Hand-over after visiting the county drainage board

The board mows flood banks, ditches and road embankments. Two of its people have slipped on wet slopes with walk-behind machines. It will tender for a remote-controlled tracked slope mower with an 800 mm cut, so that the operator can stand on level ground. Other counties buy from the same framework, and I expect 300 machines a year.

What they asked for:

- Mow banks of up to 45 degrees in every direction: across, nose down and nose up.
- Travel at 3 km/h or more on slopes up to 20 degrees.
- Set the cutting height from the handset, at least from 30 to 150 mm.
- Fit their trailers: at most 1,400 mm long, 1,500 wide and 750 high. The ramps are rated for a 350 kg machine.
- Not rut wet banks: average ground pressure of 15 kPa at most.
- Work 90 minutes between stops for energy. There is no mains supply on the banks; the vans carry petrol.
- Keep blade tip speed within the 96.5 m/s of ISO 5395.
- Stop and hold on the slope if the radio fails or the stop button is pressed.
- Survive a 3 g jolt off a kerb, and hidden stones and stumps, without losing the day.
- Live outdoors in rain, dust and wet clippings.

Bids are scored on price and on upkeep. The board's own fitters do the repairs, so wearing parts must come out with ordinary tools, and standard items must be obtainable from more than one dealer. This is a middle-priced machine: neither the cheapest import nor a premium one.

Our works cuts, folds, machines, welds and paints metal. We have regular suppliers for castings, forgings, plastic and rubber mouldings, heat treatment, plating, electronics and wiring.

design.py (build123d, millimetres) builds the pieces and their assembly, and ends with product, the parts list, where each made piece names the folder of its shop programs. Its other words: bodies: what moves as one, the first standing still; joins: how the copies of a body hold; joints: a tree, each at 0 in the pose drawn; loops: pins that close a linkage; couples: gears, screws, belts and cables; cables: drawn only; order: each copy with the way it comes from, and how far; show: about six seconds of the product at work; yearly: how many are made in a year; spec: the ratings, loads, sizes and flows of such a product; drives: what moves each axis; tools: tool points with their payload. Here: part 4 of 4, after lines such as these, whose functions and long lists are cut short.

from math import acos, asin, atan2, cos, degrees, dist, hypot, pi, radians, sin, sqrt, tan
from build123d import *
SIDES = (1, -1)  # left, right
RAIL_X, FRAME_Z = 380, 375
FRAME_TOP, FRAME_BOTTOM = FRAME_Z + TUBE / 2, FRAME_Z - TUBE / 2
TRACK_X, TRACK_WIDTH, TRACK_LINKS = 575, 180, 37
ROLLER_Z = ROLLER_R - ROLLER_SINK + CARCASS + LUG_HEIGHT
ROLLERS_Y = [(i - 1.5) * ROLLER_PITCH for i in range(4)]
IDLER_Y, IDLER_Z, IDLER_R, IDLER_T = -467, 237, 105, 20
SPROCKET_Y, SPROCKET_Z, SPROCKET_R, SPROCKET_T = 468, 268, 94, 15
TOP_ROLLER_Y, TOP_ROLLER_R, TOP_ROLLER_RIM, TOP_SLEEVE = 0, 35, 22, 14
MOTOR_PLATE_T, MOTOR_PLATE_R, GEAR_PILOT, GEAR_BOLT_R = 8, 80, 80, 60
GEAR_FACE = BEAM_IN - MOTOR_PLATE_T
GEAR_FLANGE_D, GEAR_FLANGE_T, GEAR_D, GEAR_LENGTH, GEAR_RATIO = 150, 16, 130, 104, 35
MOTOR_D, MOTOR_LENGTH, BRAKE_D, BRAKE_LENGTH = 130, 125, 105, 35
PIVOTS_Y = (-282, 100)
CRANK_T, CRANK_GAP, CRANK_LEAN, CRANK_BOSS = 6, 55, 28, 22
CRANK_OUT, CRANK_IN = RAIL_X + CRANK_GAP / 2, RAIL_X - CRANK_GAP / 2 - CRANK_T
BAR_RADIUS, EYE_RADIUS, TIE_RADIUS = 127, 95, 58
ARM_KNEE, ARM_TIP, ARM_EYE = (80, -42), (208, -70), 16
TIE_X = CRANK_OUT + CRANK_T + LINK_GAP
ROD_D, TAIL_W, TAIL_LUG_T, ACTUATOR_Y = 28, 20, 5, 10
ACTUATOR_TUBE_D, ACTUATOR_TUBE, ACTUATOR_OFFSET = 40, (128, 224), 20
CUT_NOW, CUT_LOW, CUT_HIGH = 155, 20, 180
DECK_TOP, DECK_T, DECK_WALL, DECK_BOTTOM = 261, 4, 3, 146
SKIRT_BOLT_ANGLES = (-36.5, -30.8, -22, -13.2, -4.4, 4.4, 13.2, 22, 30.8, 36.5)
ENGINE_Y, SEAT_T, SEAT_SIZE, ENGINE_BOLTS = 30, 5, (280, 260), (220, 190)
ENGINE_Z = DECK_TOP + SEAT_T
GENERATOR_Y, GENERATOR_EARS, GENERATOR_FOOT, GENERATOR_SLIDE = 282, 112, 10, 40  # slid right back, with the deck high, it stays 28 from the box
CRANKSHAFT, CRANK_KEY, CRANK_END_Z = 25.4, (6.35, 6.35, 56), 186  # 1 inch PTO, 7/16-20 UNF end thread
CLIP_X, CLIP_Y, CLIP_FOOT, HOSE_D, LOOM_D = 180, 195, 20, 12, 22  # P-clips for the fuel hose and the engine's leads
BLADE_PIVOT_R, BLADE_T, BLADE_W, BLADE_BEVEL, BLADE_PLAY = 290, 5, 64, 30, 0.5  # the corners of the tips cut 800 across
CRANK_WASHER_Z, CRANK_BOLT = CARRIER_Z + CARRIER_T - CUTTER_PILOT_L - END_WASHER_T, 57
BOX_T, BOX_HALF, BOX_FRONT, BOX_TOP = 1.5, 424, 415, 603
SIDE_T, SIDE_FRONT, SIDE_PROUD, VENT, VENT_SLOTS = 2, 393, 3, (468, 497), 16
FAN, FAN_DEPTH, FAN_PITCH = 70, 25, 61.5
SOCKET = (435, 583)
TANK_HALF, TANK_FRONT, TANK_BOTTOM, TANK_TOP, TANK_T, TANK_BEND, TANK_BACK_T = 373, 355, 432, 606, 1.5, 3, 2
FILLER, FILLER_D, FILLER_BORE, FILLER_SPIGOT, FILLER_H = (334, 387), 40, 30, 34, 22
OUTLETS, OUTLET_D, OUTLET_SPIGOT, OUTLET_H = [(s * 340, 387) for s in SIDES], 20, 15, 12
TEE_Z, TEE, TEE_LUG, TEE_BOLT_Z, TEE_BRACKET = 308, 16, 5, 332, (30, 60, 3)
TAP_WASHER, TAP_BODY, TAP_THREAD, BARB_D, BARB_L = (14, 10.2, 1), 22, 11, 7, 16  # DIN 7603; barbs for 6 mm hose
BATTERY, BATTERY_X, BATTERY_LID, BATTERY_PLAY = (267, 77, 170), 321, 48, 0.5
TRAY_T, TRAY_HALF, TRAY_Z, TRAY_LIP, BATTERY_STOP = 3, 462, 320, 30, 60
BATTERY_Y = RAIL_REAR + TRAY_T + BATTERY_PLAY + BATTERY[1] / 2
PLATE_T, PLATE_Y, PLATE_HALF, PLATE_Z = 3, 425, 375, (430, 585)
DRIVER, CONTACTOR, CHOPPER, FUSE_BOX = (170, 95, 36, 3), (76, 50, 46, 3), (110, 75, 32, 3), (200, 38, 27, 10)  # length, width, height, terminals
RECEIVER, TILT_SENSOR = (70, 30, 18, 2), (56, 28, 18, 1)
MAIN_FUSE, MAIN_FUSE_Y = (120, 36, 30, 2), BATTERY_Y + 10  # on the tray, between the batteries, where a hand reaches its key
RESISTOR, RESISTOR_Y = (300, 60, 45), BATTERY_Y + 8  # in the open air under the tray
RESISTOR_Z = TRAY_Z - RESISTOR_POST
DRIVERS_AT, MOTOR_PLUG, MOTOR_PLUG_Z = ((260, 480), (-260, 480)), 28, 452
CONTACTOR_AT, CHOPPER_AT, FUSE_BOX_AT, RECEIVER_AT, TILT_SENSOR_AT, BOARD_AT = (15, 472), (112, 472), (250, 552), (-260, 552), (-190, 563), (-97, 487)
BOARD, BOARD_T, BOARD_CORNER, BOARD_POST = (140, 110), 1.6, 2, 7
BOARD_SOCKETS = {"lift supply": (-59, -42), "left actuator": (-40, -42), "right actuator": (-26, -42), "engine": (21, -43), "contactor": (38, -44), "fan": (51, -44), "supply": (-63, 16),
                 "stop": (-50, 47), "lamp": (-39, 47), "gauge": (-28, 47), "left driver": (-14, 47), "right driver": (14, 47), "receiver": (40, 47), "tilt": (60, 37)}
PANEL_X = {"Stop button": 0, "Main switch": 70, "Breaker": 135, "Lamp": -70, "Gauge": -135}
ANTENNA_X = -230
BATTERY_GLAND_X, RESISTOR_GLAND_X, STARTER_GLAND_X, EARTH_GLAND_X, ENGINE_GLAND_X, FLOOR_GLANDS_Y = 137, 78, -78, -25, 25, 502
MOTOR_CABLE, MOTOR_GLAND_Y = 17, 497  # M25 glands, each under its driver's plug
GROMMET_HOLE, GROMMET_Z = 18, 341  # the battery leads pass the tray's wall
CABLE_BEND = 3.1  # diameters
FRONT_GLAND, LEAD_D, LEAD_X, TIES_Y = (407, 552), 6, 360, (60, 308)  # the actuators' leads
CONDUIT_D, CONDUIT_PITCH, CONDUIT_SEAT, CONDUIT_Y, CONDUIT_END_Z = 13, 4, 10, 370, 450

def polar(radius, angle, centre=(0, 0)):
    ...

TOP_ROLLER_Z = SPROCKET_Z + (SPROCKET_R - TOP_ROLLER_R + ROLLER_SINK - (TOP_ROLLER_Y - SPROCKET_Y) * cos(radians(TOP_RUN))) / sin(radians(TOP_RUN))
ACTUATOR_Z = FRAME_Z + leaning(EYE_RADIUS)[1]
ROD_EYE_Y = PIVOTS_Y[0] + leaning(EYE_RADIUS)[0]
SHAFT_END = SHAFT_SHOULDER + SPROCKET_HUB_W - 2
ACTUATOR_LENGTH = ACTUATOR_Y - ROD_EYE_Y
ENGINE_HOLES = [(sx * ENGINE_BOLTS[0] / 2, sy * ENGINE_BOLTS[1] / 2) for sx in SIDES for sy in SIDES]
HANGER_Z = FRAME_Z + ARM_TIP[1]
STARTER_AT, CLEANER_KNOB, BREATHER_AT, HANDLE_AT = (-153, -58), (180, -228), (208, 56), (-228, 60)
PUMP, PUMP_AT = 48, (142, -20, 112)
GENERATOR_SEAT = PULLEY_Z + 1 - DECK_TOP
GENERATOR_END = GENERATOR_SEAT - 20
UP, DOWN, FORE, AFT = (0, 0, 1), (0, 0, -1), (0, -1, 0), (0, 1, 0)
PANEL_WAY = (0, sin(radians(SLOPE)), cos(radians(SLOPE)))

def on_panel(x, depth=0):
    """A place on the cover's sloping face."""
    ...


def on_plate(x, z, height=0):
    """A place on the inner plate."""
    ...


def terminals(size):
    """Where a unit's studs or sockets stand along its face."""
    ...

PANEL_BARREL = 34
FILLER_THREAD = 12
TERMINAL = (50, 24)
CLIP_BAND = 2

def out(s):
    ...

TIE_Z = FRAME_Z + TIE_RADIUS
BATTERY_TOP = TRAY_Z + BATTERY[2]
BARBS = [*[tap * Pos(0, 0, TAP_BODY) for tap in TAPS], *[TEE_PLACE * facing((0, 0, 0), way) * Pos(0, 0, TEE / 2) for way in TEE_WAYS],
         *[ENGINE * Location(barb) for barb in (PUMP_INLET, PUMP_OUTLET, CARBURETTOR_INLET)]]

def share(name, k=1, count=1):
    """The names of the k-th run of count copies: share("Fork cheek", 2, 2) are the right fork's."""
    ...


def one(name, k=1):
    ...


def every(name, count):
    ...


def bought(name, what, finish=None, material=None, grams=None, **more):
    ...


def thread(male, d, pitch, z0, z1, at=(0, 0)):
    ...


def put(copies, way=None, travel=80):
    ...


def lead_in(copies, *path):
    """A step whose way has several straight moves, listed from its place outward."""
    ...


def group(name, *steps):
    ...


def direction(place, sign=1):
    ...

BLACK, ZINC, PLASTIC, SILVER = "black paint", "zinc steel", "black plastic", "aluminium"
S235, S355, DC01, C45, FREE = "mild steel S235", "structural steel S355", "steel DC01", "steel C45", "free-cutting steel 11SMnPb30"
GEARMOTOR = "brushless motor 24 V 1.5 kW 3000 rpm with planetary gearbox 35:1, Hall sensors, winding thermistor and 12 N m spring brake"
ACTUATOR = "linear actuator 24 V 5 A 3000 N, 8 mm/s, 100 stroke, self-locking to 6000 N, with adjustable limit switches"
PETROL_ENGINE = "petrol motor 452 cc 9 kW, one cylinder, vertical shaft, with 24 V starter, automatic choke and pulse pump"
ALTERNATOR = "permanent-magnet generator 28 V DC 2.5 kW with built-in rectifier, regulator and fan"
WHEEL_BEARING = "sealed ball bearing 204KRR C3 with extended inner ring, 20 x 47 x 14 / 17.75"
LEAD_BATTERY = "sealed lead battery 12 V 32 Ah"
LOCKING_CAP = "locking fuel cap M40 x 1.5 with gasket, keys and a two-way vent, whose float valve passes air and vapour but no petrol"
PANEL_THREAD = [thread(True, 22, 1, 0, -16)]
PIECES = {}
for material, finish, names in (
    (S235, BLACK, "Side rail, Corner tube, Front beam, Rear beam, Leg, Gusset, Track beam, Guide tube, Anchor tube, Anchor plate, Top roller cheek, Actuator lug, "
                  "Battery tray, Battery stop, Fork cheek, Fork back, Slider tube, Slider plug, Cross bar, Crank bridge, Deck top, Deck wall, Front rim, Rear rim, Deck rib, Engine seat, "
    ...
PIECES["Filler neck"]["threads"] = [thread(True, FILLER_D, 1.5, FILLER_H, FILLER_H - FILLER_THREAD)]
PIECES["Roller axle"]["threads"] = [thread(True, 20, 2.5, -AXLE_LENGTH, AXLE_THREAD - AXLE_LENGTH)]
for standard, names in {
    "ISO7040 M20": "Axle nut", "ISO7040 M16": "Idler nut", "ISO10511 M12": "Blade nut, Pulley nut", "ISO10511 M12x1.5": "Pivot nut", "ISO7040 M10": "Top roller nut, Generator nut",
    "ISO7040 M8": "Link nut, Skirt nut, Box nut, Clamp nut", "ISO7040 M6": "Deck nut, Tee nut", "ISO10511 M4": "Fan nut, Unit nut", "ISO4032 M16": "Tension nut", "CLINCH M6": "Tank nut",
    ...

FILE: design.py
for piece in (
    bought("Track", "endless rubber track belt 180 x 72 x 37 with steel cores and cords", "#262524 rubber", "rubber NR", 23000),
    bought("Bearing inner ring", WHEEL_BEARING, "steel", "bearing steel 100Cr6", 44),
    bought("Bearing outer ring", WHEEL_BEARING, "steel", "bearing steel 100Cr6", 76),
    bought("Top roller", "nylon wheel 70 x 22, bore 14", "#d8cfa5 plastic", "PA6", 100),
    bought("Gearbox", GEARMOTOR, BLACK, "aluminium A380", 4200, threads=[thread(False, 10, 1.5, 0, -GEAR_FLANGE_T, polar(GEAR_BOLT_R, a)) for a in range(45, 360, 90)]),
    bought("Gearbox output", GEARMOTOR, "steel", "alloy steel 42CrMo4", 2200, threads=[thread(False, 10, 1.5, SHAFT_END, SHAFT_END - 28)]),
    bought("Motor stator", GEARMOTOR, BLACK, "aluminium A380", 4400),
    bought("Motor rotor", GEARMOTOR, "steel", C45, 1900),
    bought("Motor brake", GEARMOTOR, SILVER, "aluminium A380", 900),
    bought("Sprocket key", "parallel key DIN 6885 8 x 7 x 45", "steel", C45),
    bought("Lock washer", "wedge-lock washer DIN 25201 M10", ZINC, C45),
    bought("Engine washer", "wedge-lock washer DIN 25201 M8", ZINC, C45),
    bought("Tank washer", "wedge-lock washer DIN 25201 M6", ZINC, C45),
    bought("Crank key", "parallel key 1/4 x 1/4 x 56", "steel", C45),
    bought("Generator key", "parallel key DIN 6885 5 x 5 x 16", "steel", C45),
    bought("Actuator housing", ACTUATOR, BLACK, "aluminium A380", 700),
    bought("Actuator tube", ACTUATOR, "#d5dadd paint", "aluminium 6063-T6", 350),
    bought("Actuator wiper", ACTUATOR, PLASTIC, "PA6", 15),
    bought("Actuator motor", ACTUATOR, "#77797b paint", DC01, 850),
    bought("Actuator rod", ACTUATOR, "#d5dadd paint", "stainless steel 304", 450),
    bought("Engine block", PETROL_ENGINE, "#3c3e40 paint", "aluminium A380", 16500, threads=[thread(False, 8, 1.25, 0, 24, at) for at in ENGINE_HOLES]),
    bought("Crankshaft", PETROL_ENGINE, "steel", "alloy steel 42CrMo4", 7500, threads=[thread(False, 11.11, 1.27, CRANK_END_Z - ENGINE_Z, CRANK_END_Z - ENGINE_Z + 38)]),
    bought("Engine shroud", PETROL_ENGINE, "#2a2c30 plastic", "PA6-GF30", 1500),
    bought("Shroud bolt", PETROL_ENGINE, ZINC, C45, 6),
    bought("Intake screen", PETROL_ENGINE, PLASTIC, "PA6-GF30", 300),
    bought("Valve cover", PETROL_ENGINE, "#a4a6a5 paint", "aluminium A380", 300),
    bought("Air cleaner", PETROL_ENGINE, "#2a2c30 plastic", "PP", 700),
    bought("Carburettor", PETROL_ENGINE, "#4a4b4c paint", "aluminium A380", 600),
    bought("Fuel pump", PETROL_ENGINE, PLASTIC, "PA6-GF30", 80),
    bought("Muffler", PETROL_ENGINE, BLACK, DC01, 2200),
    bought("Muffler guard", PETROL_ENGINE, BLACK, S235, 320),
    bought("Starter motor", PETROL_ENGINE, BLACK, DC01, 2400),
    bought("Starter handle", PETROL_ENGINE, PLASTIC, "PA6-GF30", 200),
    bought("Dipstick cap", PETROL_ENGINE, "#e6c81e plastic", "PA6", 25),
    bought("Breather cap", PETROL_ENGINE, "#e8501e plastic", "PA6", 20),
    bought("Breather clip", PETROL_ENGINE, ZINC, "spring steel", 8),
    bought("Crank bolt", "hexagon bolt 7/16-20 UNF x 2 1/4, grade 8, with locking patch", ZINC, "alloy steel 42CrMo4", threads=[thread(True, 11.11, 1.27, 0, -CRANK_BOLT)]),
    bought("Generator stator", ALTERNATOR, BLACK, "aluminium A380", 4800),
    bought("Generator rotor", ALTERNATOR, "steel", C45, 2000, threads=[thread(True, 12, 1.75, GENERATOR_SEAT, GENERATOR_END)]),
    bought("Belt", "V-belt XPZ 800", "black rubber", "rubber CR", 60),
    bought("Motor driver", "brushless motor driver 24 V 80 A, 150 A peak, with brake output and thermistor input", SILVER, "aluminium 6063-T6", 750),
    bought("Contactor", "contactor 24 V 200 A", PLASTIC, "PBT-GF30", 300),
    bought("Brake chopper", "brake chopper 24 V 50 A, set to 29.5 V", SILVER, "aluminium A380", 300),
    bought("Brake resistor", "braking resistor 0.6 ohm 800 W in a sealed aluminium case", SILVER, "aluminium 6063-T6", 1400),
    bought("Main fuse", "battery isolator 32 V 250 A with key and covered 150 A fuse", PLASTIC, "PBT-GF30", 220),
    bought("Fuse box", "fuse box 32 V with return bar and four fuses: engine 125 A, chopper 60 A, lift 20 A, control 15 A", PLASTIC, "PBT-GF30", 300),
    bought("Tilt sensor", "two-axis tilt sensor 5 V, 90 degrees each way, with gyro and analogue outputs", PLASTIC, "ABS", 30),
    bought("Receiver", "radio receiver 2.4 GHz, 8 channels, 5 V", PLASTIC, "ABS", 20),
    bought("Fan", "fan 70 x 25, 24 V 3 W", PLASTIC, "PBT-GF30", 80),
    bought("Stop button", "emergency stop switch 22 mm, normally closed, 10 A", "#c0281e plastic", "PA6", 60, threads=PANEL_THREAD),
    bought("Main switch", "rotary main switch 22 mm, 20 A", PLASTIC, "PA6", 50, threads=PANEL_THREAD),
    bought("Breaker", "thermal circuit breaker 22 mm, 32 V 5 A", PLASTIC, "PA6", 40, threads=PANEL_THREAD),
    bought("Lamp", "LED lamp 22 mm, 24 V 0.5 W, generator fault", "#e8901e plastic", "PC", 20, threads=PANEL_THREAD),
    bought("Gauge", "battery voltmeter 22 mm, 24 V", PLASTIC, "PC", 20, threads=PANEL_THREAD),
    bought("Panel nut", "ring nut M22 x 1", PLASTIC, "PA6", threads=[thread(False, 22, 1, 0, 5)]),
    bought("Antenna", "puck antenna 2.4 GHz, M12 stud", PLASTIC, "ASA", 40, threads=[thread(True, 12, 1.5, 0, -12)]),
    bought("Charge socket", "panel socket XT60, 30 A", "#e8501e plastic", "PA6", 10, threads=[thread(True, 12, 1.5, 0, -14)]),
    bought("Motor gland", "cable gland M25 x 1.5 for 13 to 18 mm", PLASTIC, "PA6", threads=[thread(True, 25, 1.5, 0, -8)]),
    bought("Motor gland nut", "gland lock nut M25 x 1.5", PLASTIC, "PA6", threads=[thread(False, 25, 1.5, 0, 5)]),
    bought("Big gland", "cable gland M20 x 1.5", PLASTIC, "PA6", threads=[thread(True, 20, 1.5, 0, -8)]),
    bought("Big gland nut", "gland lock nut M20 x 1.5", PLASTIC, "PA6", threads=[thread(False, 20, 1.5, 0, 5)]),
    bought("Small gland", "cable gland M12 x 1.5", PLASTIC, "PA6", threads=[thread(True, 12, 1.5, 0, -8)]),
    bought("Small gland nut", "gland lock nut M12 x 1.5", PLASTIC, "PA6", threads=[thread(False, 12, 1.5, 0, 5)]),
    bought("Cover seal", "self-adhesive closed-cell EPDM foam tape 8 x 4.8", "black rubber", "foam", 15),
    bought("Vent filter", "open-cell filter foam, 30 pores per inch, cut to 84 x 30 x 18", "black rubber", "foam", 1),
    bought("Grommet", "cable grommet 12 x 18 for 3 mm sheet", "black rubber", "rubber EPDM"),
    bought("Terminal boot", "terminal cover for an M5 battery post", "black rubber", "rubber EPDM"),
    bought("Conduit", "corrugated cable conduit, 13 outside", PLASTIC, "PA6"),
    bought("Conduit gland", "push-in gland M12 x 1.5 for 13 mm conduit, with cable seal", PLASTIC, "PA6", threads=[thread(True, 12, 1.5, 0, -8)]),
    bought("Cable tie", "cable tie 300 x 4.8", PLASTIC, "PA6"),
    bought("Hose holder", "rubber-lined P-clip DIN 3016, 12 x 15", ZINC, DC01, 10),
    bought("Loom holder", "rubber-lined P-clip DIN 3016, 22 x 15", ZINC, DC01, 14),
    bought("Hose clip", "spring band hose clip 12", "blackened steel", "spring steel"),
    bought("Tap washer", "sealing washer DIN 7603, 10 x 14 x 1", "copper", "copper"),
    bought("Fuel tap", "fuel tap M10 x 1 with lever, strainer and barb for 6 mm hose", "brass", "brass C360", threads=[thread(True, 10, 1, 0, -TAP_THREAD)]),
    bought("Fuel tee", "hose tee with mounting lug, for 6 mm fuel hose", "brass", "brass C360"),
    bought("Fuel cap", LOCKING_CAP, PLASTIC, "PA6", 70, threads=[thread(False, FILLER_D, 1.5, 0, -FILLER_THREAD - 2)]),
    bought("Cap flap", LOCKING_CAP, "#3f9fb0 plastic", "PA6", 20),
    bought("Cap keys", LOCKING_CAP, "chrome", "nickel silver", 12),
    bought("Battery", LEAD_BATTERY, "#aeb4b8 plastic", "ABS", 9000),
    bought("Battery lid", LEAD_BATTERY, "#24272b plastic", "ABS", 500),
):
    PIECES |= piece

ENGINE_PARTS = [one(name) for name in ("Engine block", "Engine shroud", "Intake screen", "Valve cover", "Air cleaner", "Carburettor", "Fuel pump", "Muffler", "Muffler guard", "Starter motor",
                                       "Starter handle", "Dipstick cap", "Breather cap", "Breather clip")] + every("Shroud bolt", 3)
DECK_STEEL = ["Front rim-1", "Rear rim-1", "Deck rib-1", "Engine seat-1", *every("Deck wall", 2), *every("Deck lug", 6)]
PANEL_DEVICES = [one(name) for name in PANEL_X]
ELECTRICAL_UNITS = [*every("Motor driver", 2), "Contactor-1", "Brake chopper-1", "Fuse box-1", "Receiver-1", "Tilt sensor-1"]
LINK = lambda *eyes: [one(name, i) for name in ("Link sleeve", "Link bolt", "Link nut") for i in eyes]
X, Z = [1, 0, 0], [0, 0, 1]


def stroke(cut):
    turn = degrees(asin((ARM_TIP[1] + cut - CUT_NOW) / hypot(*ARM_TIP)) - atan2(ARM_TIP[1], ARM_TIP[0]))
    return round(dist(polar(EYE_RADIUS, 90 + CRANK_LEAN + turn, (PIVOTS_Y[0], FRAME_Z)), (ACTUATOR_Y, ACTUATOR_Z)) - ACTUATOR_LENGTH, 1)


def hinge(name, on, at, axis, **more):
    return {"name": name, "type": "hinge", "on": on, "moves": name, "at": list(at), "axis": axis, **more}


# The idler forks (40 back, 25 forward) and the generator (20 each way) are set with a spanner and locked, and the fuel cap unscrews; none is listed as a joint
BODIES = {
    "frame": ["Front beam-1"],
    "front crank": ["Cross bar-1", *every("Front crank", 4), *[one(name, i) for name in ("Pivot pin", "Pivot washer", "Pivot nut") for i in (1, 3)], *every("Eye pin", 2),
                    *every("Pin clip", 2), *every("Eye spacer", 4), *[one("Link bush", i) for i in (1, 2, 4, 5)], *LINK(7, 9)],
    "deck": ["Deck top-1", *DECK_STEEL, "Skirt-1", "Skirt strip-1", *every("Skirt bolt", 10), *every("Skirt nut", 10), "Belt guard-1", *every("Deck stud", 8),
             *every("Deck nut", 8), "Hose holder-1", "Loom holder-1", *every("Hose clip", 8)[5:], *ENGINE_PARTS, *every("Engine washer", 4), *every("Engine bolt", 4), "Generator stator-1",
             *every("Generator bolt", 2), *every("Generator washer", 2), *every("Generator nut", 2), "Belt-1", *LINK(*range(1, 7))],
    "cutter": ["Crankshaft-1", "Crank key-1", "Engine pulley-1", "Cutter hub-1", "End washer-3", "Crank bolt-1", "Blade carrier-1", *every("Carrier bolt", 4), *every("Blade bush", 2),
               *every("Lock washer", 14)[10:], *every("Blade bolt", 2), *every("Blade nut", 2)],
    "blade 1": ["Blade-1"],
    "blade 2": ["Blade-2"],
    "generator": ["Generator rotor-1", "Generator key-1", "Generator pulley-1", "Pulley washer-1", "Pulley nut-1"],
}
JOINTS = [
    hinge("front crank", "frame", (RAIL_X, PIVOTS_Y[0], FRAME_Z), X),
    hinge("deck", "front crank", (CRANK_IN, PIVOTS_Y[0] + ARM_TIP[0], HANGER_Z), X),
    hinge("cutter", "deck", (0, ENGINE_Y, ENGINE_Z), list(DOWN)),  # clockwise from above
    hinge("generator", "deck", (0, GENERATOR_Y, DECK_TOP), list(DOWN)),
    *[hinge(f"blade {k}", "cutter", (s * BLADE_PIVOT_R, ENGINE_Y, CUT_NOW), Z) for k, s in enumerate(SIDES, 1)],
]
LOOPS, COUPLES = [], [{"follows": "generator", "drive": "cutter", "between": ["Generator pulley-1", "Engine pulley-1"], "belt": "Belt-1"}]
DRIVES = [{"joint": "cutter", "by": ["Engine block-1", "Crankshaft-1"], "rated": 28, "peak": 30, "speed": 2200 * 6}]  # governed within 50 rpm, so that a lagging blade's corner stays under 96.5 m/s
WELDS = [("Deck top-1", copy) for copy in DECK_STEEL] + [("Cross bar-1", copy) for copy in every("Front crank", 4)]  # MIG; TIG on box, tank and rollers
WELDS += [("Box body-1", "Left box side-1"), ("Box body-1", "Right box side-1"), ("Left box side-1", "Seal ledge-1"), ("Right box side-1", "Seal ledge-2"), ("Left box side-1", "Vent hood-1"), ("Right box side-1", "Vent hood-2")]
WELDS += [("Battery tray-1", copy) for copy in every("Battery stop", 4)]
WELDS += [("Tank shell-1", copy) for copy in ("Tank back-1", "Tank end-1", "Tank end-2", "Filler neck-1", *every("Tank outlet", 2))] + [("Tank back-1", copy) for copy in every("Tank end", 2)]
WELDS += [("Rear beam-1", copy) for copy in (*every("Beam sleeve", 4), "Tee bracket-1")] + [("Rear rim-1", copy) for copy in every("Deck wall", 2)]
PRESSED = [("Box body-1", copy) for copy in every("Cover post", 6) + every("Tank nut", 4) + every("Plate post", 6)] + [("Deck top-1", copy) for copy in every("Deck stud", 8)]
PRESSED += [("Left box side-1", copy) for copy in every("Fan stud", 4)] + [("Inner plate-1", copy) for copy in every("Board post", 6) + every("Unit stud", 14)]
PRESSED += [("Battery tray-1", copy) for copy in share("Unit stud", 8, 2) + every("Resistor post", 2)] + [(one("Conduit gland", k), one("Conduit", k)) for k in (1, 2)]
PRESSED += [(one("Vent hood", k), one("Vent filter", k)) for k in (1, 2)]
WELD_FRAME, WHEEL_STEPS, DRIVE_STEPS, CRANK_STEPS, LINK_STEPS = [], [], [], [], []


def wheel_steps(name, hub, rims, spacer_copy, wheel, s):
    """Weld a wheel, then press its bearings in."""
    rings = [[one("Bearing inner ring", i), one("Bearing outer ring", i)] for i in (2 * wheel - 1, 2 * wheel)]
    return group(name, put(hub), *[put(rim, out(s * e)) for rim, e in zip(rims, SIDES)], put(rings[0], out(s), 30), put(spacer_copy, out(-s), 110), put(rings[1], out(-s), 30))


for k, (s, side) in enumerate(zip(SIDES, ("left", "right")), 1):
    mine = lambda *names: [one(name, k) for name in names]
    rail, beam, anchor, track_copy, sprocket_copy = mine("Side rail", "Track beam", "Anchor tube", "Track", "Sprocket")
    legs, gussets, bosses, cheeks = share("Leg", k, 2), share("Gusset", k, 2), share("Pivot boss", k, 2), share("Fork cheek", k, 2)
    WELDS += [(rail, copy) for copy in (*mine("Corner tube"), "Rear beam-1", "Battery tray-1", *legs, *gussets, *bosses, *share("Actuator lug", k, 2), one("Beam sleeve", 4 + k))]
    WELDS += [(beam, copy) for copy in (*legs, *gussets, *mine("Motor plate", "Guide tube", "Anchor tube"))] + [("Front beam-1", one("Corner tube", k)), (gussets[1], one("Motor plate", k))]
    WELDS += [(anchor, copy) for copy in (*mine("Anchor plate"), *share("Top roller cheek", k, 2))] + [(one("Fork back", k), copy) for copy in (*cheeks, *mine("Slider tube"))]
    WELDS += [mine("Slider tube", "Slider plug"), mine("Sprocket", "Sprocket hub"), mine("Idler hub", "Idler disc"), mine("Rear arm", "Crank bridge"), mine("Rear lever", "Crank bridge")]
    PRESSED += [(boss, bush) for i, boss in enumerate(bosses) for bush in share("Pivot bush", 2 * k - 1 + i, 2)]
    PRESSED += zip([*share("Front crank", k, 2), one("Rear arm", k)], share("Link bush", k, 3))
    PRESSED += [(one("Tie bar", k), bush) for bush in share("Link bush", 3 + k, 2)]
    WELD_FRAME += [put(rail, out(s)), put(one("Corner tube", k), (s, -1, 0)), put(bosses, out(s)), put([*share("Actuator lug", k, 2), one("Beam sleeve", 4 + k)], UP), put(legs, out(s)), put(gussets, (s, 0, -1)),
                   put(beam, (s, 0, -1), 150), put(one("Motor plate", k), AFT, 150), put(mine("Guide tube", "Anchor tube"), UP), put(one("Anchor plate", k), UP),
                   put(share("Top roller cheek", k, 2), UP, 120)]

    # One track: gearmotor, sprocket, four rollers, idler and top roller
    BODIES[f"{side} track"] = mine("Gearbox output", "Sprocket key", "Sprocket hub", "Sprocket", "End washer", "Lock washer", "Sprocket bolt")
    BODIES[f"{side} rotor"], BODIES[f"{side} top roller"] = mine("Motor rotor"), mine("Top roller")
    JOINTS += [hinge(f"{side} track", "frame", (s * GEAR_FACE, SPROCKET_Y, SPROCKET_Z), X), hinge(f"{side} rotor", "frame", (s * (GEAR_FACE - GEAR_LENGTH), SPROCKET_Y, SPROCKET_Z), X),
               hinge(f"{side} top roller", "frame", (s * TRACK_X, TOP_ROLLER_Y, TOP_ROLLER_Z), X)]
    COUPLES += [{"follows": f"{side} rotor", "drive": f"{side} track", "ratio": GEAR_RATIO, "between": mine("Motor rotor", "Gearbox output"), "unit": True}]
    # 1.5 kW at 3000 rpm through 35:1 at 85%: 142 N m at 72 A and 86 rpm, which is 3.3 km/h (3.9 on the generator's 28 V). With a rolling resistance of 0.2,
    # 30 degrees ask 107 N m and 45 degrees 135; the brake holds 420.
    DRIVES += [{"joint": f"{side} track", "by": mine("Motor stator", "Motor rotor"), "rated": 142, "peak": 200, "speed": 514, "brake": True}]
    COUPLES += [{"follows": f"{side} top roller", "drive": f"{side} track", "between": mine("Top roller", "Sprocket"), "belt": track_copy}]
    wheels = [(f"{side} roller {i + 1}", 4 * k - 3 + i, y, ROLLER_Z) for i, y in enumerate(ROLLERS_Y)]
    for name, n, y, z in [*wheels, (f"{side} idler", 8 + k, IDLER_Y, IDLER_Z)]:
        hub, rims = (one("Roller hub", n), share("Roller cup", n, 2)) if n <= 8 else (one("Idler hub", k), mine("Idler disc"))
        BODIES[name] = [hub, *rims, *share("Bearing outer ring", n, 2)]
        JOINTS += [hinge(name, "frame", (s * TRACK_X, y, z), X)]
        COUPLES += [{"follows": name, "drive": f"{side} track", "between": [rims[0], sprocket_copy], "belt": track_copy}]
        PRESSED += [(hub, ring) for ring in share("Bearing outer ring", n, 2)]
        if n <= 8:
            WELDS += [(hub, rim) for rim in rims]
            WHEEL_STEPS += [wheel_steps(name, hub, rims, one("Roller spacer", n), n, s), put("@" + name, DOWN, 150), put(one("Roller axle", n), out(-s), 170), put(one("Axle nut", n), out(s), 40)]
    tension_nuts = share("Tension nut", k, 3)
    WHEEL_STEPS += [
        wheel_steps(f"{side} idler", one("Idler hub", k), mine("Idler disc"), one("Idler spacer", k), 8 + k, s),
        group(f"{side} fork", put(mine("Fork back")), put(cheeks, FORE), put(mine("Slider tube"), AFT), put(mine("Slider plug"), AFT), put(mine("Tension screw"), AFT),
              put(tension_nuts[0], AFT, 160), put(tension_nuts[1], AFT), put(f"@{side} idler", FORE, 150), put(mine("Idler axle"), out(-1), 120), put(mine("Idler washer"), out(1), 40),
              put(mine("Idler nut"), out(1), 40)),
        put(f"@{side} fork", FORE, 460), put(tension_nuts[2], AFT, 70),
        group(f"{side} top roller", put(mine("Top roller")), put(mine("Top roller sleeve"), out(s))),
        put(f"@{side} top roller", UP), *[put(copy, out(s * e), 20) for copy, e in zip(share("Top roller washer", k, 2), SIDES)],
        put(mine("Top roller bolt"), out(s), 100), put(mine("Top roller nut"), out(-s), 30)]
    DRIVE_STEPS += [
        put(mine("Gearbox", "Gearbox output", "Motor stator", "Motor rotor", "Motor brake"), out(-s), 120), put(every("Lock washer", 4 * k + 2)[-4:], out(s), 20),
        put(share("Gearbox bolt", k, 4), out(s), 40), put(mine("Sprocket key"), AFT, 20),
        group(f"{side} sprocket", put(mine("Sprocket hub")), put(sprocket_copy, out(s))),
        put(f"@{side} sprocket", out(s), 110), put(mine("End washer"), out(s), 30), put(mine("Lock washer"), out(s), 30),
        put(mine("Sprocket bolt"), out(s), 40), {"put": [track_copy], "in_place": "wound"}]  # the endless track is levered over the backed-off idler

    # One side of the lift: rear crank, tie bar and actuator
    BODIES[f"{side} rear crank"] = [*mine("Rear arm", "Rear lever", "Crank bridge"), *[one(name, 2 * k) for name in ("Pivot pin", "Pivot washer", "Pivot nut")], one("Link bush", 3 * k), *LINK(6 + 2 * k)]
    BODIES[f"{side} tie bar"] = [one("Tie bar", k), *share("Link bush", 3 + k, 2)]
    BODIES[f"{side} actuator"], BODIES[f"{side} lift"] = mine("Actuator housing", "Actuator tube", "Actuator wiper", "Actuator motor"), mine("Actuator rod")
    JOINTS += [hinge(f"{side} rear crank", "frame", (s * RAIL_X, PIVOTS_Y[1], FRAME_Z), X), hinge(f"{side} tie bar", "front crank", (s * TIE_X, PIVOTS_Y[0], TIE_Z), X),
               hinge(f"{side} actuator", "frame", (s * RAIL_X, ACTUATOR_Y, ACTUATOR_Z), X),
               {"name": f"{side} lift", "type": "slide", "on": f"{side} actuator", "moves": f"{side} lift", "at": [s * RAIL_X, ACTUATOR_Y - ACTUATOR_TUBE[1], ACTUATOR_Z], "axis": list(FORE),
                "range": [stroke(CUT_LOW), stroke(CUT_HIGH)]}]
    LOOPS += [{"between": [f"{side} lift", "front crank"], "at": [s * RAIL_X, ROD_EYE_Y, ACTUATOR_Z], "axis": X},
              {"between": [f"{side} tie bar", f"{side} rear crank"], "at": [s * TIE_X, PIVOTS_Y[1], TIE_Z], "axis": X},
              {"between": ["deck", f"{side} rear crank"], "at": [s * CRANK_IN, PIVOTS_Y[1] + ARM_TIP[0], HANGER_Z], "axis": X}]
    # The limit switches are set to the ends of that range, 255.7 and 346.2 between the eyes. What holds is a self-locking screw, not a brake
    # The deck asks 1100 N at rest and 3300 in a drop of 3 g; a stump that stops its nose pulls 2900.
    DRIVES += [{"joint": f"{side} lift", "by": mine("Actuator housing", "Actuator rod"), "rated": 3000, "peak": 3500, "speed": 8, "brake": True}]
    pivots = {name: share(name, k, 2) for name in ("Pivot pin", "Pivot washer", "Pivot nut")}
    CRANK_STEPS += [
        group(f"{side} rear crank", put(mine("Crank bridge")), put(mine("Rear arm"), out(-s)), put(mine("Rear lever"), out(s)), put(one("Link bush", 3 * k), out(-s), 20)),
        put(f"@{side} rear crank", UP, 130), put(pivots["Pivot pin"], out(s), 100), put(pivots["Pivot washer"], out(-s), 30), put(pivots["Pivot nut"], out(-s), 30)]
    LINK_STEPS += [
        *[step for i, way in enumerate(((0, -950, 0), (0, -600, 0), (0, 0, 400)))
          for step in (lead_in(one("Link sleeve", 3 * k - i), (s * 15, 0, 0), way), lead_in(one("Link bolt", 3 * k - i), (s * 32, 0, 0), way), put(one("Link nut", 3 * k - i), out(-s), 14))],
        group(f"{side} tie bar", put(mine("Tie bar")), put(share("Link bush", 3 + k, 2), out(-s), 20)),
        put(f"@{side} tie bar", out(s), 40), put(share("Link sleeve", 3 + k, 2), out(s), 20), put(share("Link bolt", 3 + k, 2), out(s), 40), put(share("Link nut", 3 + k, 2), out(-s), 14),
        put(mine("Actuator housing", "Actuator tube", "Actuator wiper", "Actuator motor", "Actuator rod"), (0, 1, 1), 300)
        | {"turn": {"at": [0, ROD_EYE_Y, ACTUATOR_Z], "axis": X, "angle": 20}}, put(mine("Tail pin"), out(s), 50),
        put(one("Pin clip", 2 + k), FORE, 20), put(share("Eye spacer", k, 2), FORE, 50), put(mine("Eye pin"), out(s), 90), put(mine("Pin clip"), FORE, 20)]

SKIRT_WAYS = [(*polar(1, a - 90), 0) for a in SKIRT_BOLT_ANGLES]
# Each weldment is welded and coated, threads and fits masked, before anything else goes on it. The cranks are tacked on their own frame, so that they take up its width.
# The M3 to M5 screws are set with threadlocker, the resistor's with a grade for 230 C. Torques in N m: roller and idler axles 120, crank bolt 65, blade bolts 70, link bolts 20.
ORDER = [
    put("Rear beam-1"), put(every("Beam sleeve", 4), UP), put("Tee bracket-1", FORE), *WELD_FRAME, put("Front beam-1", FORE), put("Battery tray-1", AFT), put(every("Battery stop", 4), UP),
    put(share("Unit stud", 8, 2), DOWN, 20), put(every("Resistor post", 2), UP, 30),
    *[put(one("Pivot bush", i + 1), out(s * e), 20) for i, (s, e) in enumerate((s, e) for s in SIDES for _ in PIVOTS_Y for e in SIDES)],
    put("Fuel tee-1", FORE), put("Tee bolt-1", FORE, 30), put("Tee nut-1", AFT, 20), *[put(one("Hose clip", n + 1), direction(BARBS[n]), 20) for n in (2, 3, 4)],
    *WHEEL_STEPS, *DRIVE_STEPS,
    group("front crank", put("Cross bar-1"), *[put(one("Front crank", i), out(s), 100) for i, s in ((2, 1), (1, 1), (4, -1), (3, -1))],
          put("Link bush-2", out(-1), 20), put("Link bush-5", out(1), 20)),
    put("@front crank", UP, 150), put("Link bush-1", out(-1), 20), put("Link bush-4", out(1), 20), *CRANK_STEPS,
    group("deck", put("Deck top-1"), put(every("Deck stud", 6), UP, 20), put(every("Deck stud", 8)[6:], DOWN, 20),
          put(every("Deck wall", 2), DOWN), put(["Front rim-1", "Rear rim-1", "Deck rib-1"], DOWN), put("Engine seat-1", UP), put(every("Deck lug", 6), UP),
          put("Skirt-1", DOWN, 130), put("Skirt strip-1", AFT),
          *[step for i, way in enumerate(SKIRT_WAYS, 1) for step in (put(one("Skirt bolt", i), way, 30), put(one("Skirt nut", i), [-v for v in way], 16))],
          put([*ENGINE_PARTS, "Crankshaft-1"], UP, 150), put(every("Engine washer", 4), DOWN, 20), put(every("Engine bolt", 4), DOWN, 40),
          put(["Hose holder-1", "Loom holder-1"], UP, 30), put(every("Deck nut", 8)[6:], UP, 20),
          *[lead_in(one("Hose clip", n + 1), direction(BARBS[n], 16), (400, 0, 0)) for n in (5, 6, 7)],
          lead_in(["Generator stator-1", "Generator rotor-1"], (0, 15, 0), (0, 0, 200)), put(every("Generator bolt", 2), UP, 40), put(every("Generator washer", 2), DOWN, 30), put(every("Generator nut", 2), DOWN, 30),
          put(["Crank key-1", "Generator key-1"], out(1), 20), put(["Engine pulley-1", "Generator pulley-1"], DOWN, 80), put("Pulley washer-1", DOWN, 30), put("Pulley nut-1", DOWN, 30),
          {"put": ["Belt-1"], "in_place": "wound"},  # the endless belt is laid on with the generator slid forward
          put("Belt guard-1", DOWN, 120), put(every("Deck nut", 6), DOWN, 20),
          put("Cutter hub-1", DOWN), put("End washer-3", DOWN, 30), put("Crank bolt-1", DOWN, 70),
          group("carrier", put("Blade carrier-1"), put(every("Blade", 2), DOWN, 30), put(every("Blade bush", 2), DOWN, 30), put(every("Blade bolt", 2), DOWN, 50), put(every("Blade nut", 2), UP, 30)),
          put("@carrier", DOWN, 60), put(every("Lock washer", 14)[10:], DOWN, 20), put(every("Carrier bolt", 4), DOWN, 40)),
    put("@deck", DOWN, 600), *LINK_STEPS,
    group("box", put("Box body-1"), put(every("Plate post", 6), FORE, 20), put(every("Tank nut", 4), AFT, 20), put(every("Cover post", 3), DOWN, 10), put(every("Cover post", 6)[3:], FORE, 10),
          put("Left box side-1", out(1)), put("Right box side-1", out(-1)), put(every("Seal ledge", 2), PANEL_WAY), put(every("Fan stud", 4), out(1), 40),
          put("Vent hood-1", out(1)), put("Vent hood-2", out(-1)), put(every("Vent filter", 2), DOWN, 40),
          put([*every("Motor gland", 2), *every("Big gland", 5), "Small gland-1"], DOWN, 20), put([*every("Motor gland nut", 2), *every("Big gland nut", 5), "Small gland nut-3"], UP, 20),
          put(every("Conduit gland", 2), FORE, 20), *[lead_in(copy, (0, 12, 0), (-s * 60, 0, 0), (0, 150, 0)) for copy, s in zip(every("Small gland nut", 2), SIDES)],
          put("Charge socket-1", out(1), 20), put("Small gland nut-5", out(-1), 20), put("Fan-1", out(-1), 40), put(every("Fan nut", 4), out(-1), 15)),
    put(every("Grommet", 2), AFT, 20), put("@box", UP), put(every("Box washer", 6), UP, 290), put(every("Box bolt", 6), UP, 290), lead_in(every("Box nut", 4), (0, 0, -60), (0, 250, 0)),
    *[lead_in(one("Box nut", 4 + k), (0, 0, -13), (-s * 180, 0, 0), (0, 0, -47), (0, 250, 0)) for k, s in enumerate(SIDES, 1)],
    group("electrics", put("Inner plate-1"), put(every("Board post", 6) + every("Unit stud", 14), FORE, 20), put(ELECTRICAL_UNITS, AFT), put(every("Unit nut", 14), AFT, 20),
          put("Control board-1", AFT, 30), put(every("Board screw", 6), AFT, 20)),
    put("@electrics", AFT, 150), put(every("Plate screw", 6), AFT, 20), put("Cover seal-1", PANEL_WAY, 120),
    group("tank", put("Tank shell-1"), put("Filler neck-1", UP), put(every("Tank outlet", 2), DOWN), put("Tank end-1", out(1)), put("Tank end-2", out(-1)), put("Tank back-1", AFT),
          put(every("Tap washer", 2), DOWN, 20), put(every("Fuel tap", 2), DOWN, 20), put(every("Hose clip", 2), DOWN, 20)),
    lead_in("@tank", (0, -30, 0), (0, 0, 260)), put(every("Tank washer", 4), FORE, 20), put(every("Tank bolt", 4), FORE, 20), put(["Fuel cap-1", "Cap flap-1", "Cap keys-1"], UP),
    {"put": every("Cable tie", 4), "in_place": "tied"}, put(every("Conduit", 2), FORE, 30),
    put("Main fuse-1", UP), put(share("Unit nut", 8, 2), UP, 20), put("Brake resistor-1", DOWN), put(every("Resistor screw", 2), DOWN, 20),
    *[put([one("Battery", k), one("Battery lid", k)], UP, 300) for k in (1, 2)], put(every("Terminal boot", 4), UP, 30), put("Battery clamp-1", UP),
    put(every("Clamp rod", 2), UP, 230), put(every("Clamp nut", 2), DOWN, 20), put(every("Clamp nut", 4)[2:], UP, 20),
    group("cover", put("Box cover-1"), put([*PANEL_DEVICES, "Antenna-1"], PANEL_WAY, 50), put([*every("Panel nut", 5), "Small gland nut-4"], [-v for v in PANEL_WAY], 40)),
    lead_in("@cover", (0, 1.5, 1.5), (0, 0, 220)), put(every("Cover screw", 3), UP, 20), put(every("Cover screw", 6)[3:], AFT, 20),
]


def cable(d, colour, *way):
    """A cable through those corners. A body's name among them says what carries the corners that follow."""
    body, corners = "frame", []
    for item in way:
        if isinstance(item, str):
            body = item
        else:
            corners.append((body, Vector(item)))
    runs = [(b - a).normalized() for (_, a), (_, b) in zip(corners, corners[1:])]
    through = [(*corners[0], runs[0])]
    for (body, corner), before, after in zip(corners[1:], runs, runs[1:]):
        back = CABLE_BEND * d * tan(radians(before.get_angle(after) / 2))
        through += [(body, corner - before * back, before), (body, corner + after * back, after)]
    through.append((*corners[-1], runs[-1]))
    return {"d": d, "finish": colour, "through": [[body, [round(v, 2) for v in point], [round(v, 4) for v in heading]] for body, point, heading in through]}


def lane(point, y):
    """A terminal on the inner plate, and the corner behind it where its cable turns."""
    return [point, (point[0], y, point[2])]


def stud(at, size, i, y):
    return lane((at[0] + terminals(size)[i], PLATE_Y + PLATE_T + size[2], at[1]), y)


def socket(name, y):
    return lane(tuple((on_plate(*BOARD_AT, BOARD_POST + BOARD_T) * Pos(*BOARD_SOCKETS[name])).position), y)[::-1]


def panel(name):
    """The terminals of a panel device, and the corner behind them."""
    return [on_panel(PANEL_X[name], PANEL_BARREL + run).position for run in (0, 18)]


def service_loop(start, end, y):
    """A bight that hangs to the box's floor between two places in x. With it the cover lifts 220, and 100 more for a hand to reach the plugs."""
    return [(start, y, 502), (start, y, BIGHT_Z), (end, y, BIGHT_Z)]


def cover_lead(name, to, turn_x, y, colour="black rubber"):
    """From a panel device through its service loop to a socket of the board."""
    return cable(4, colour, *panel(name), *service_loop(PANEL_X[name], turn_x, y), (turn_x, y, 480), *socket(to, 456))


def battery_post(s, end):
    return s * (BATTERY_X + end * TERMINAL[0]) - s * 5, BATTERY_Y + TERMINAL[1], BATTERY_TOP + 5.5


def barb(n, run):
    """Where a hose begins on a barb, and the corner at that distance from it."""
    return [(BARBS[n] * Pos(0, 0, z)).position for z in (2, run)]


def floor_gland(x, z):
    """Down through the box's floor, from that height to the deck's loops."""
    return [(x, FLOOR_GLANDS_Y, z), (x, FLOOR_GLANDS_Y, LOOP_Z)]


def slack(s, x, z, spread=0):
    """An S that lies on the deck behind its P-clip, at x and z in the clip. It pays out the 190 that the deck travels."""
    return [(s * (300 + spread), 372 + spread, LOOP_Z), (s * (300 + spread), 282 - spread, LOOP_Z), "deck", (x, 282 - spread, z), (x, CLIP_Y - 15, z)]


RED, DARK, HOSE = "#a01e18 rubber", "black rubber", "#202020 rubber"
TO_ENGINE, DRIVE_BAR, PLUS_BAR, TO_CHOPPER, TO_LIFT, CONTROL, SMALL_RETURN, ENGINE_RETURN, DRIVE_RETURN, MINUS_IN = [lambda y, i=i: stud(FUSE_BOX_AT, FUSE_BOX, i, y) for i in range(10)]
FEED, COIL, LINE = [stud(CONTACTOR_AT, CONTACTOR, i, y) for i, y in enumerate((512, 496, 512))]
SOLENOID = (STARTER_AT[0] - 14, ENGINE_Y + STARTER_AT[1] + 40, ENGINE_Z + 82.5)
EARTH_LUG = (-130, ENGINE_Y + 60, ENGINE_Z + 24)
LOOP_Z, LOOM_Z, HOSE_Z, BIGHT_Z = DECK_TOP + 44, DECK_TOP + CLIP_BAND + LOOM_D / 2, DECK_TOP + CLIP_BAND + HOSE_D / 2, FRAME_TOP + 14

# Rails
#   +24 V battery: two 12 V 32 Ah batteries in series, with the isolator and its 150 A fuse in the link between them, 25 mm2. It reaches only the contactor and the control fuse;
#       the mains charger feeds it through the side socket (10 A) and that fuse.
#   +24 V drive: behind the contactor, so that all of it is dead once the mower is off or stopped and its engine stands still.
#       Motor drivers: 72 A rated and 100 A peak each, 16 mm2. The controller slows the tracks to keep the batteries' share under 60 A.
#       Engine: 125 A fuse and one sleeved lead of 25 mm2 to the starter's stud (60 A while cranking), and on to the generator (28 V, 90 A, regulated and cooled in itself).
#           A like lead returns from the crankcase, which also bonds the deck.
#       Brake chopper: 60 A fuse, 6 mm2. From 29.5 V it turns what the motors return downhill into the resistor: 1450 W at most, and 800 W at the speeds below.
#       Lift: 20 A fuse, 2.5 mm2, to the contacts of the board's two 30 A reversing relays; 5 A to each actuator, whose limit switches are inside.
#   +24 V control: 15 A fuse, main switch and 5 A breaker to the board; 3 A at most, 2.5 mm2.
#   +24 V safe: the control rail behind the stop button, 1 A. It feeds the coils of the contactor and of all four relays, so that the button cuts the battery from drives and lift
#       and earths the ignition. A gate on the board also takes the drivers' enable away with it, so that the spring brakes close while the coasting generator, or the motors
#       downhill, still hold the drive rail up. The controller does the same when the radio fails.
#   +5 V: the board's converter, 0.5 A, for controller, receiver and tilt sensor. The handset comes with the receiver
# Loads
#   Track motors: three silicone cores of 10 mm2 in one sleeve, with the Hall, thermistor and brake wires. Drivers: speed, direction and enable from the board.
#   Start solenoid and ignition: two more relays, through the engine socket. Contactor coil: the board's MOSFET. Fan, lamp, gauge, stop button, receiver and tilt sensor: a socket each.
# Slopes
#   The controller reads pitch and roll, and ramps every start and stop at 0.1 g. Beyond 25 degrees it allows 2 km/h, and beyond 15 degrees nose up 1 km/h in reverse. At 30 degrees
#   nose up it refuses to climb or turn further, 12 short of tipping; banks to 45 are mown across, or with the nose downhill. At 50 degrees any way it stops as the button does.
CABLES = [
    cable(10, RED, *PLUS_BAR(494), (158, 512, 478), (75, 512, 486), *LINE[::-1]),
    cable(10, RED, *FEED, (34, 502, 506), (130, 500, 514), *DRIVE_BAR(488)[::-1]),
    cable(6, RED, *stud(CHOPPER_AT, CHOPPER, 1, 496), *TO_CHOPPER(478)[::-1]),
    cable(6, DARK, *stud(CHOPPER_AT, CHOPPER, 2, 490), *DRIVE_RETURN(478)[::-1]),
    cable(11, DARK, *stud(CHOPPER_AT, CHOPPER, 0, FLOOR_GLANDS_Y), *[(RESISTOR_GLAND_X, y, RESISTOR_Z - RESISTOR[2] / 2) for y in (FLOOR_GLANDS_Y, RESISTOR_Y - RESISTOR[1] / 2)]),
    cable(4, RED, (BOX_HALF - 12, SOCKET[0] + 2, SOCKET[1]), (385, SOCKET[0] + 2, SOCKET[1]), (365, 466, 576), *CONTROL(474)[::-1]),
    cable(4, DARK, (BOX_HALF - 12, SOCKET[0] - 2, SOCKET[1]), (381, SOCKET[0] - 2, SOCKET[1]), (361, 464, 580), *SMALL_RETURN(470)[::-1]),
    cable(4, RED, *TO_LIFT(470), (166, 456, 518), (0, 456, 518), (-22, 462, 490), *socket("lift supply", 462)),
    cable(4, DARK, *SMALL_RETURN(474), (164, 466, 520), (0, 466, 520), (-22, 467, 494), *socket("lift supply", 467)),
    cable(4, RED, *panel("Main switch"), *service_loop(PANEL_X["Main switch"], 170, 476), (170, 476, 500), *CONTROL(478)[::-1]),
    cable(4, RED, *panel("Main switch"), *panel("Breaker")[::-1]),
    cable(4, RED, *panel("Breaker"), *service_loop(PANEL_X["Breaker"], BOARD_AT[0] - BOARD_SOCKETS["supply"][0], 472), *socket("supply", 472)),
    cable(4, DARK, *SMALL_RETURN(484), (200, 470, 516), (20, 470, 516), *socket("supply", 470)),
    cover_lead("Stop button", "stop", -86, 486),
    cover_lead("Lamp", "lamp", -146, 472),
    cover_lead("Gauge", "gauge", -44, 480),
    cable(3, DARK, on_panel(ANTENNA_X, 12).position, on_panel(ANTENNA_X, 26).position, *service_loop(ANTENNA_X, -178, 474), (-178, 474, 516), *stud(RECEIVER_AT, RECEIVER, 1, 456)[::-1]),
    cable(4, DARK, *COIL, *socket("contactor", 496)),
    cable(3, DARK, (BOX_HALF - FAN_DEPTH, *VENT), (380, *VENT), (380, 468, 420), (-100, 468, 420), *socket("fan", 468)),
    cable(5, DARK, *stud(RECEIVER_AT, RECEIVER, 0, 468), *socket("receiver", 454)),
    cable(4, DARK, *stud(TILT_SENSOR_AT, TILT_SENSOR, 0, 464), *socket("tilt", 456)),

    cable(10, RED, *TO_ENGINE(488), (110, 494, 520), *floor_gland(STARTER_GLAND_X, 510), (-215, 402, LOOP_Z), *slack(-1, 5 - CLIP_X, LOOM_Z + 2.5, -6),
          (SOLENOID[0], 120, LOOP_Z), (*SOLENOID[:2], LOOP_Z), SOLENOID),
    cable(10, DARK, *ENGINE_RETURN(486), (172, 490, 494), (100, 478, 480), *floor_gland(EARTH_GLAND_X, 496), (-100, 470, LOOP_Z + 12), (-215, 414, LOOP_Z + 12), *slack(-1, -5 - CLIP_X, LOOM_Z + 2.5, 6),
          (-185, *EARTH_LUG[1:]), EARTH_LUG),
    cable(10, RED, "deck", (-75, GENERATOR_Y, DECK_TOP + 105), (SOLENOID[0], GENERATOR_Y, DECK_TOP + 105), (SOLENOID[0], SOLENOID[1] + 17, DECK_TOP + 105)),
    cable(10, DARK, "deck", (-75, GENERATOR_Y, DECK_TOP + 70), (-135, GENERATOR_Y, DECK_TOP + 70), (-135, 225, DECK_TOP + 55), (-80, 190, DECK_TOP + 35), (-80, ENGINE_Y + 125, DECK_TOP + 35)),
    cable(6, DARK, *socket("engine", 470)[::-1], *floor_gland(ENGINE_GLAND_X, 444), (-215, 390, LOOP_Z - 10), *slack(-1, -CLIP_X, LOOM_Z - 7, -16),
          (SOLENOID[0] - 10, 100, LOOM_Z), (SOLENOID[0] - 10, SOLENOID[1], LOOP_Z), (SOLENOID[0] - 10, *SOLENOID[1:])),
    *[cable(HOSE_D, HOSE, *barb(n, 57), *barb(n + 2, 55)[::-1]) for n in (0, 1)],
    cable(HOSE_D, HOSE, *barb(4, 46), (150, 470, TEE_Z), (215, 404, LOOP_Z), *slack(1, CLIP_X, HOSE_Z), (CLIP_X, 110, HOSE_Z), (PUMP_AT[0], 70, HOSE_Z + 14), *barb(5, 70)[::-1]),
    cable(HOSE_D, HOSE, "deck", *barb(6, 45), (255, -130, BARBS[7].position.Z), *barb(7, 64)[::-1]),
]
for k, (s, side) in enumerate(zip(SIDES, ("left", "right"))):
    plus, signals, minus = [stud(DRIVERS_AT[k], DRIVER, i, y) for i, y in zip(range(3)[::s], (506, 480, 518))]
    outer, inner, fuse_x, (gland_x, gland_z) = battery_post(s, 1), battery_post(s, -1), s * terminals(MAIN_FUSE)[1], FRONT_GLAND
    down_x, over, rail_z = s * BATTERY_GLAND_X, (BATTERY_Y + 32, BATTERY_TOP + 19), FRAME_TOP + LEAD_D / 2  # the main leads pass over the inner posts' covers, 16 and more from the clamp
    CABLES += [
        cable(10, DARK, inner, (s * 175, *inner[1:]), (fuse_x, MAIN_FUSE_Y, inner[2]), (fuse_x, MAIN_FUSE_Y, TRAY_Z + MAIN_FUSE[2])),
        cable(10, RED if s > 0 else DARK, outer, (s * 350, *outer[1:]), (s * 300, *over), (down_x, *over), (down_x, over[0], GROMMET_Z - 1), (down_x, FLOOR_GLANDS_Y, GROMMET_Z - 1),
              *([(down_x, FLOOR_GLANDS_Y, 500), *PLUS_BAR(488)[::-1]] if s > 0 else [(down_x, FLOOR_GLANDS_Y, 536), (264, 514, 514), *MINUS_IN(474)[::-1]])),
        cable(8, RED, *FEED, (s * 110, 514, 464), *plus[::-1]),
        cable(8, DARK, *DRIVE_RETURN(496), *([] if s > 0 else [(276, 516, 498), (-200, 516, 498)]), *minus[::-1]),
        cable(5, DARK, *signals, *socket(f"{side} driver", 484)),
        cable(MOTOR_CABLE, DARK, *[(DRIVERS_AT[k][0], MOTOR_GLAND_Y, z) for z in (MOTOR_PLUG_Z - MOTOR_PLUG / 2, SPROCKET_Z + sqrt((BRAKE_D / 2) ** 2 - (MOTOR_GLAND_Y - SPROCKET_Y) ** 2))]),
        cable(LEAD_D, DARK, *socket(f"{side} actuator", 462)[::-1], (s * 200, 462, 426), (s * 362, 462, 426), (s * 362, 462, gland_z), (s * gland_x, 456, gland_z),
              (s * gland_x, CONDUIT_Y, gland_z), (s * gland_x, CONDUIT_Y, 436), (s * LEAD_X, 330, rail_z), (s * LEAD_X, 40, rail_z), f"{side} actuator", (s * LEAD_X, 22, ACTUATOR_Z - 10), (s * LEAD_X, ACTUATOR_Y - 20, ACTUATOR_Z - 10)),
    ]

product = {
    "name": "Remote-controlled tracked slope mower",
    "yearly": 300,
    "pieces": PIECES,
    "bodies": BODIES,
    "joins": [[*pair, "weld"] for pair in WELDS] + [[*pair, "press"] for pair in PRESSED] + [["Box body-1", "Cover seal-1", "glue"]]
             + [[one("Side rail", k), copy, "tie"] for k in (1, 2) for copy in share("Cable tie", k, 2)],
    "joints": JOINTS,
    "loops": LOOPS,
    "couples": COUPLES,
    "drives": DRIVES,
    "tools": [{"on": "Blade carrier-1", "at": [0, ENGINE_Y, CUT_NOW], "payload_kg": 0}],  # it cuts, and carries nothing
    "cables": CABLES,
    "order": ORDER,
    "show": [
        {"move": {"left lift": -55, "cutter": 720}, "seconds": 1.5},
        {"move": {"left track": 720, "right track": 720, "cutter": 2880}, "seconds": 2, "steady": True},
        {"move": {"left track": 1080, "right track": 360, "cutter": 4320}, "seconds": 1.2, "steady": True},
        {"move": {"left lift": 0, "cutter": 5040}, "seconds": 1.5},
    ],
    # Standing, it tips at 59 degrees forward and 63 sideways; nose up at 42 with the deck high and the tank full, and at 45 with a cut of 100 or less.
    "spec": {"grams": 280000, "volts": 24, "watts": 3700, "size": [1330, 1220, 640],
             "loads": [{"joint": "left track", "newton_metres": 200}, {"joint": "right track", "newton_metres": 200}, {"joint": "left lift", "newtons": 3000},
                       {"joint": "right lift", "newtons": 3000}, {"joint": "cutter", "newton_metres": 30}],
             "flows": [{"of": "petrol", "bar": 0.02, "in": [*FILLER, TANK_TOP + FILLER_H / 2], "out": [*at, TANK_BOTTOM - OUTLET_H - TAP_BODY - BARB_L + 2], "bore": 3.5} for at in OUTLETS]},
}
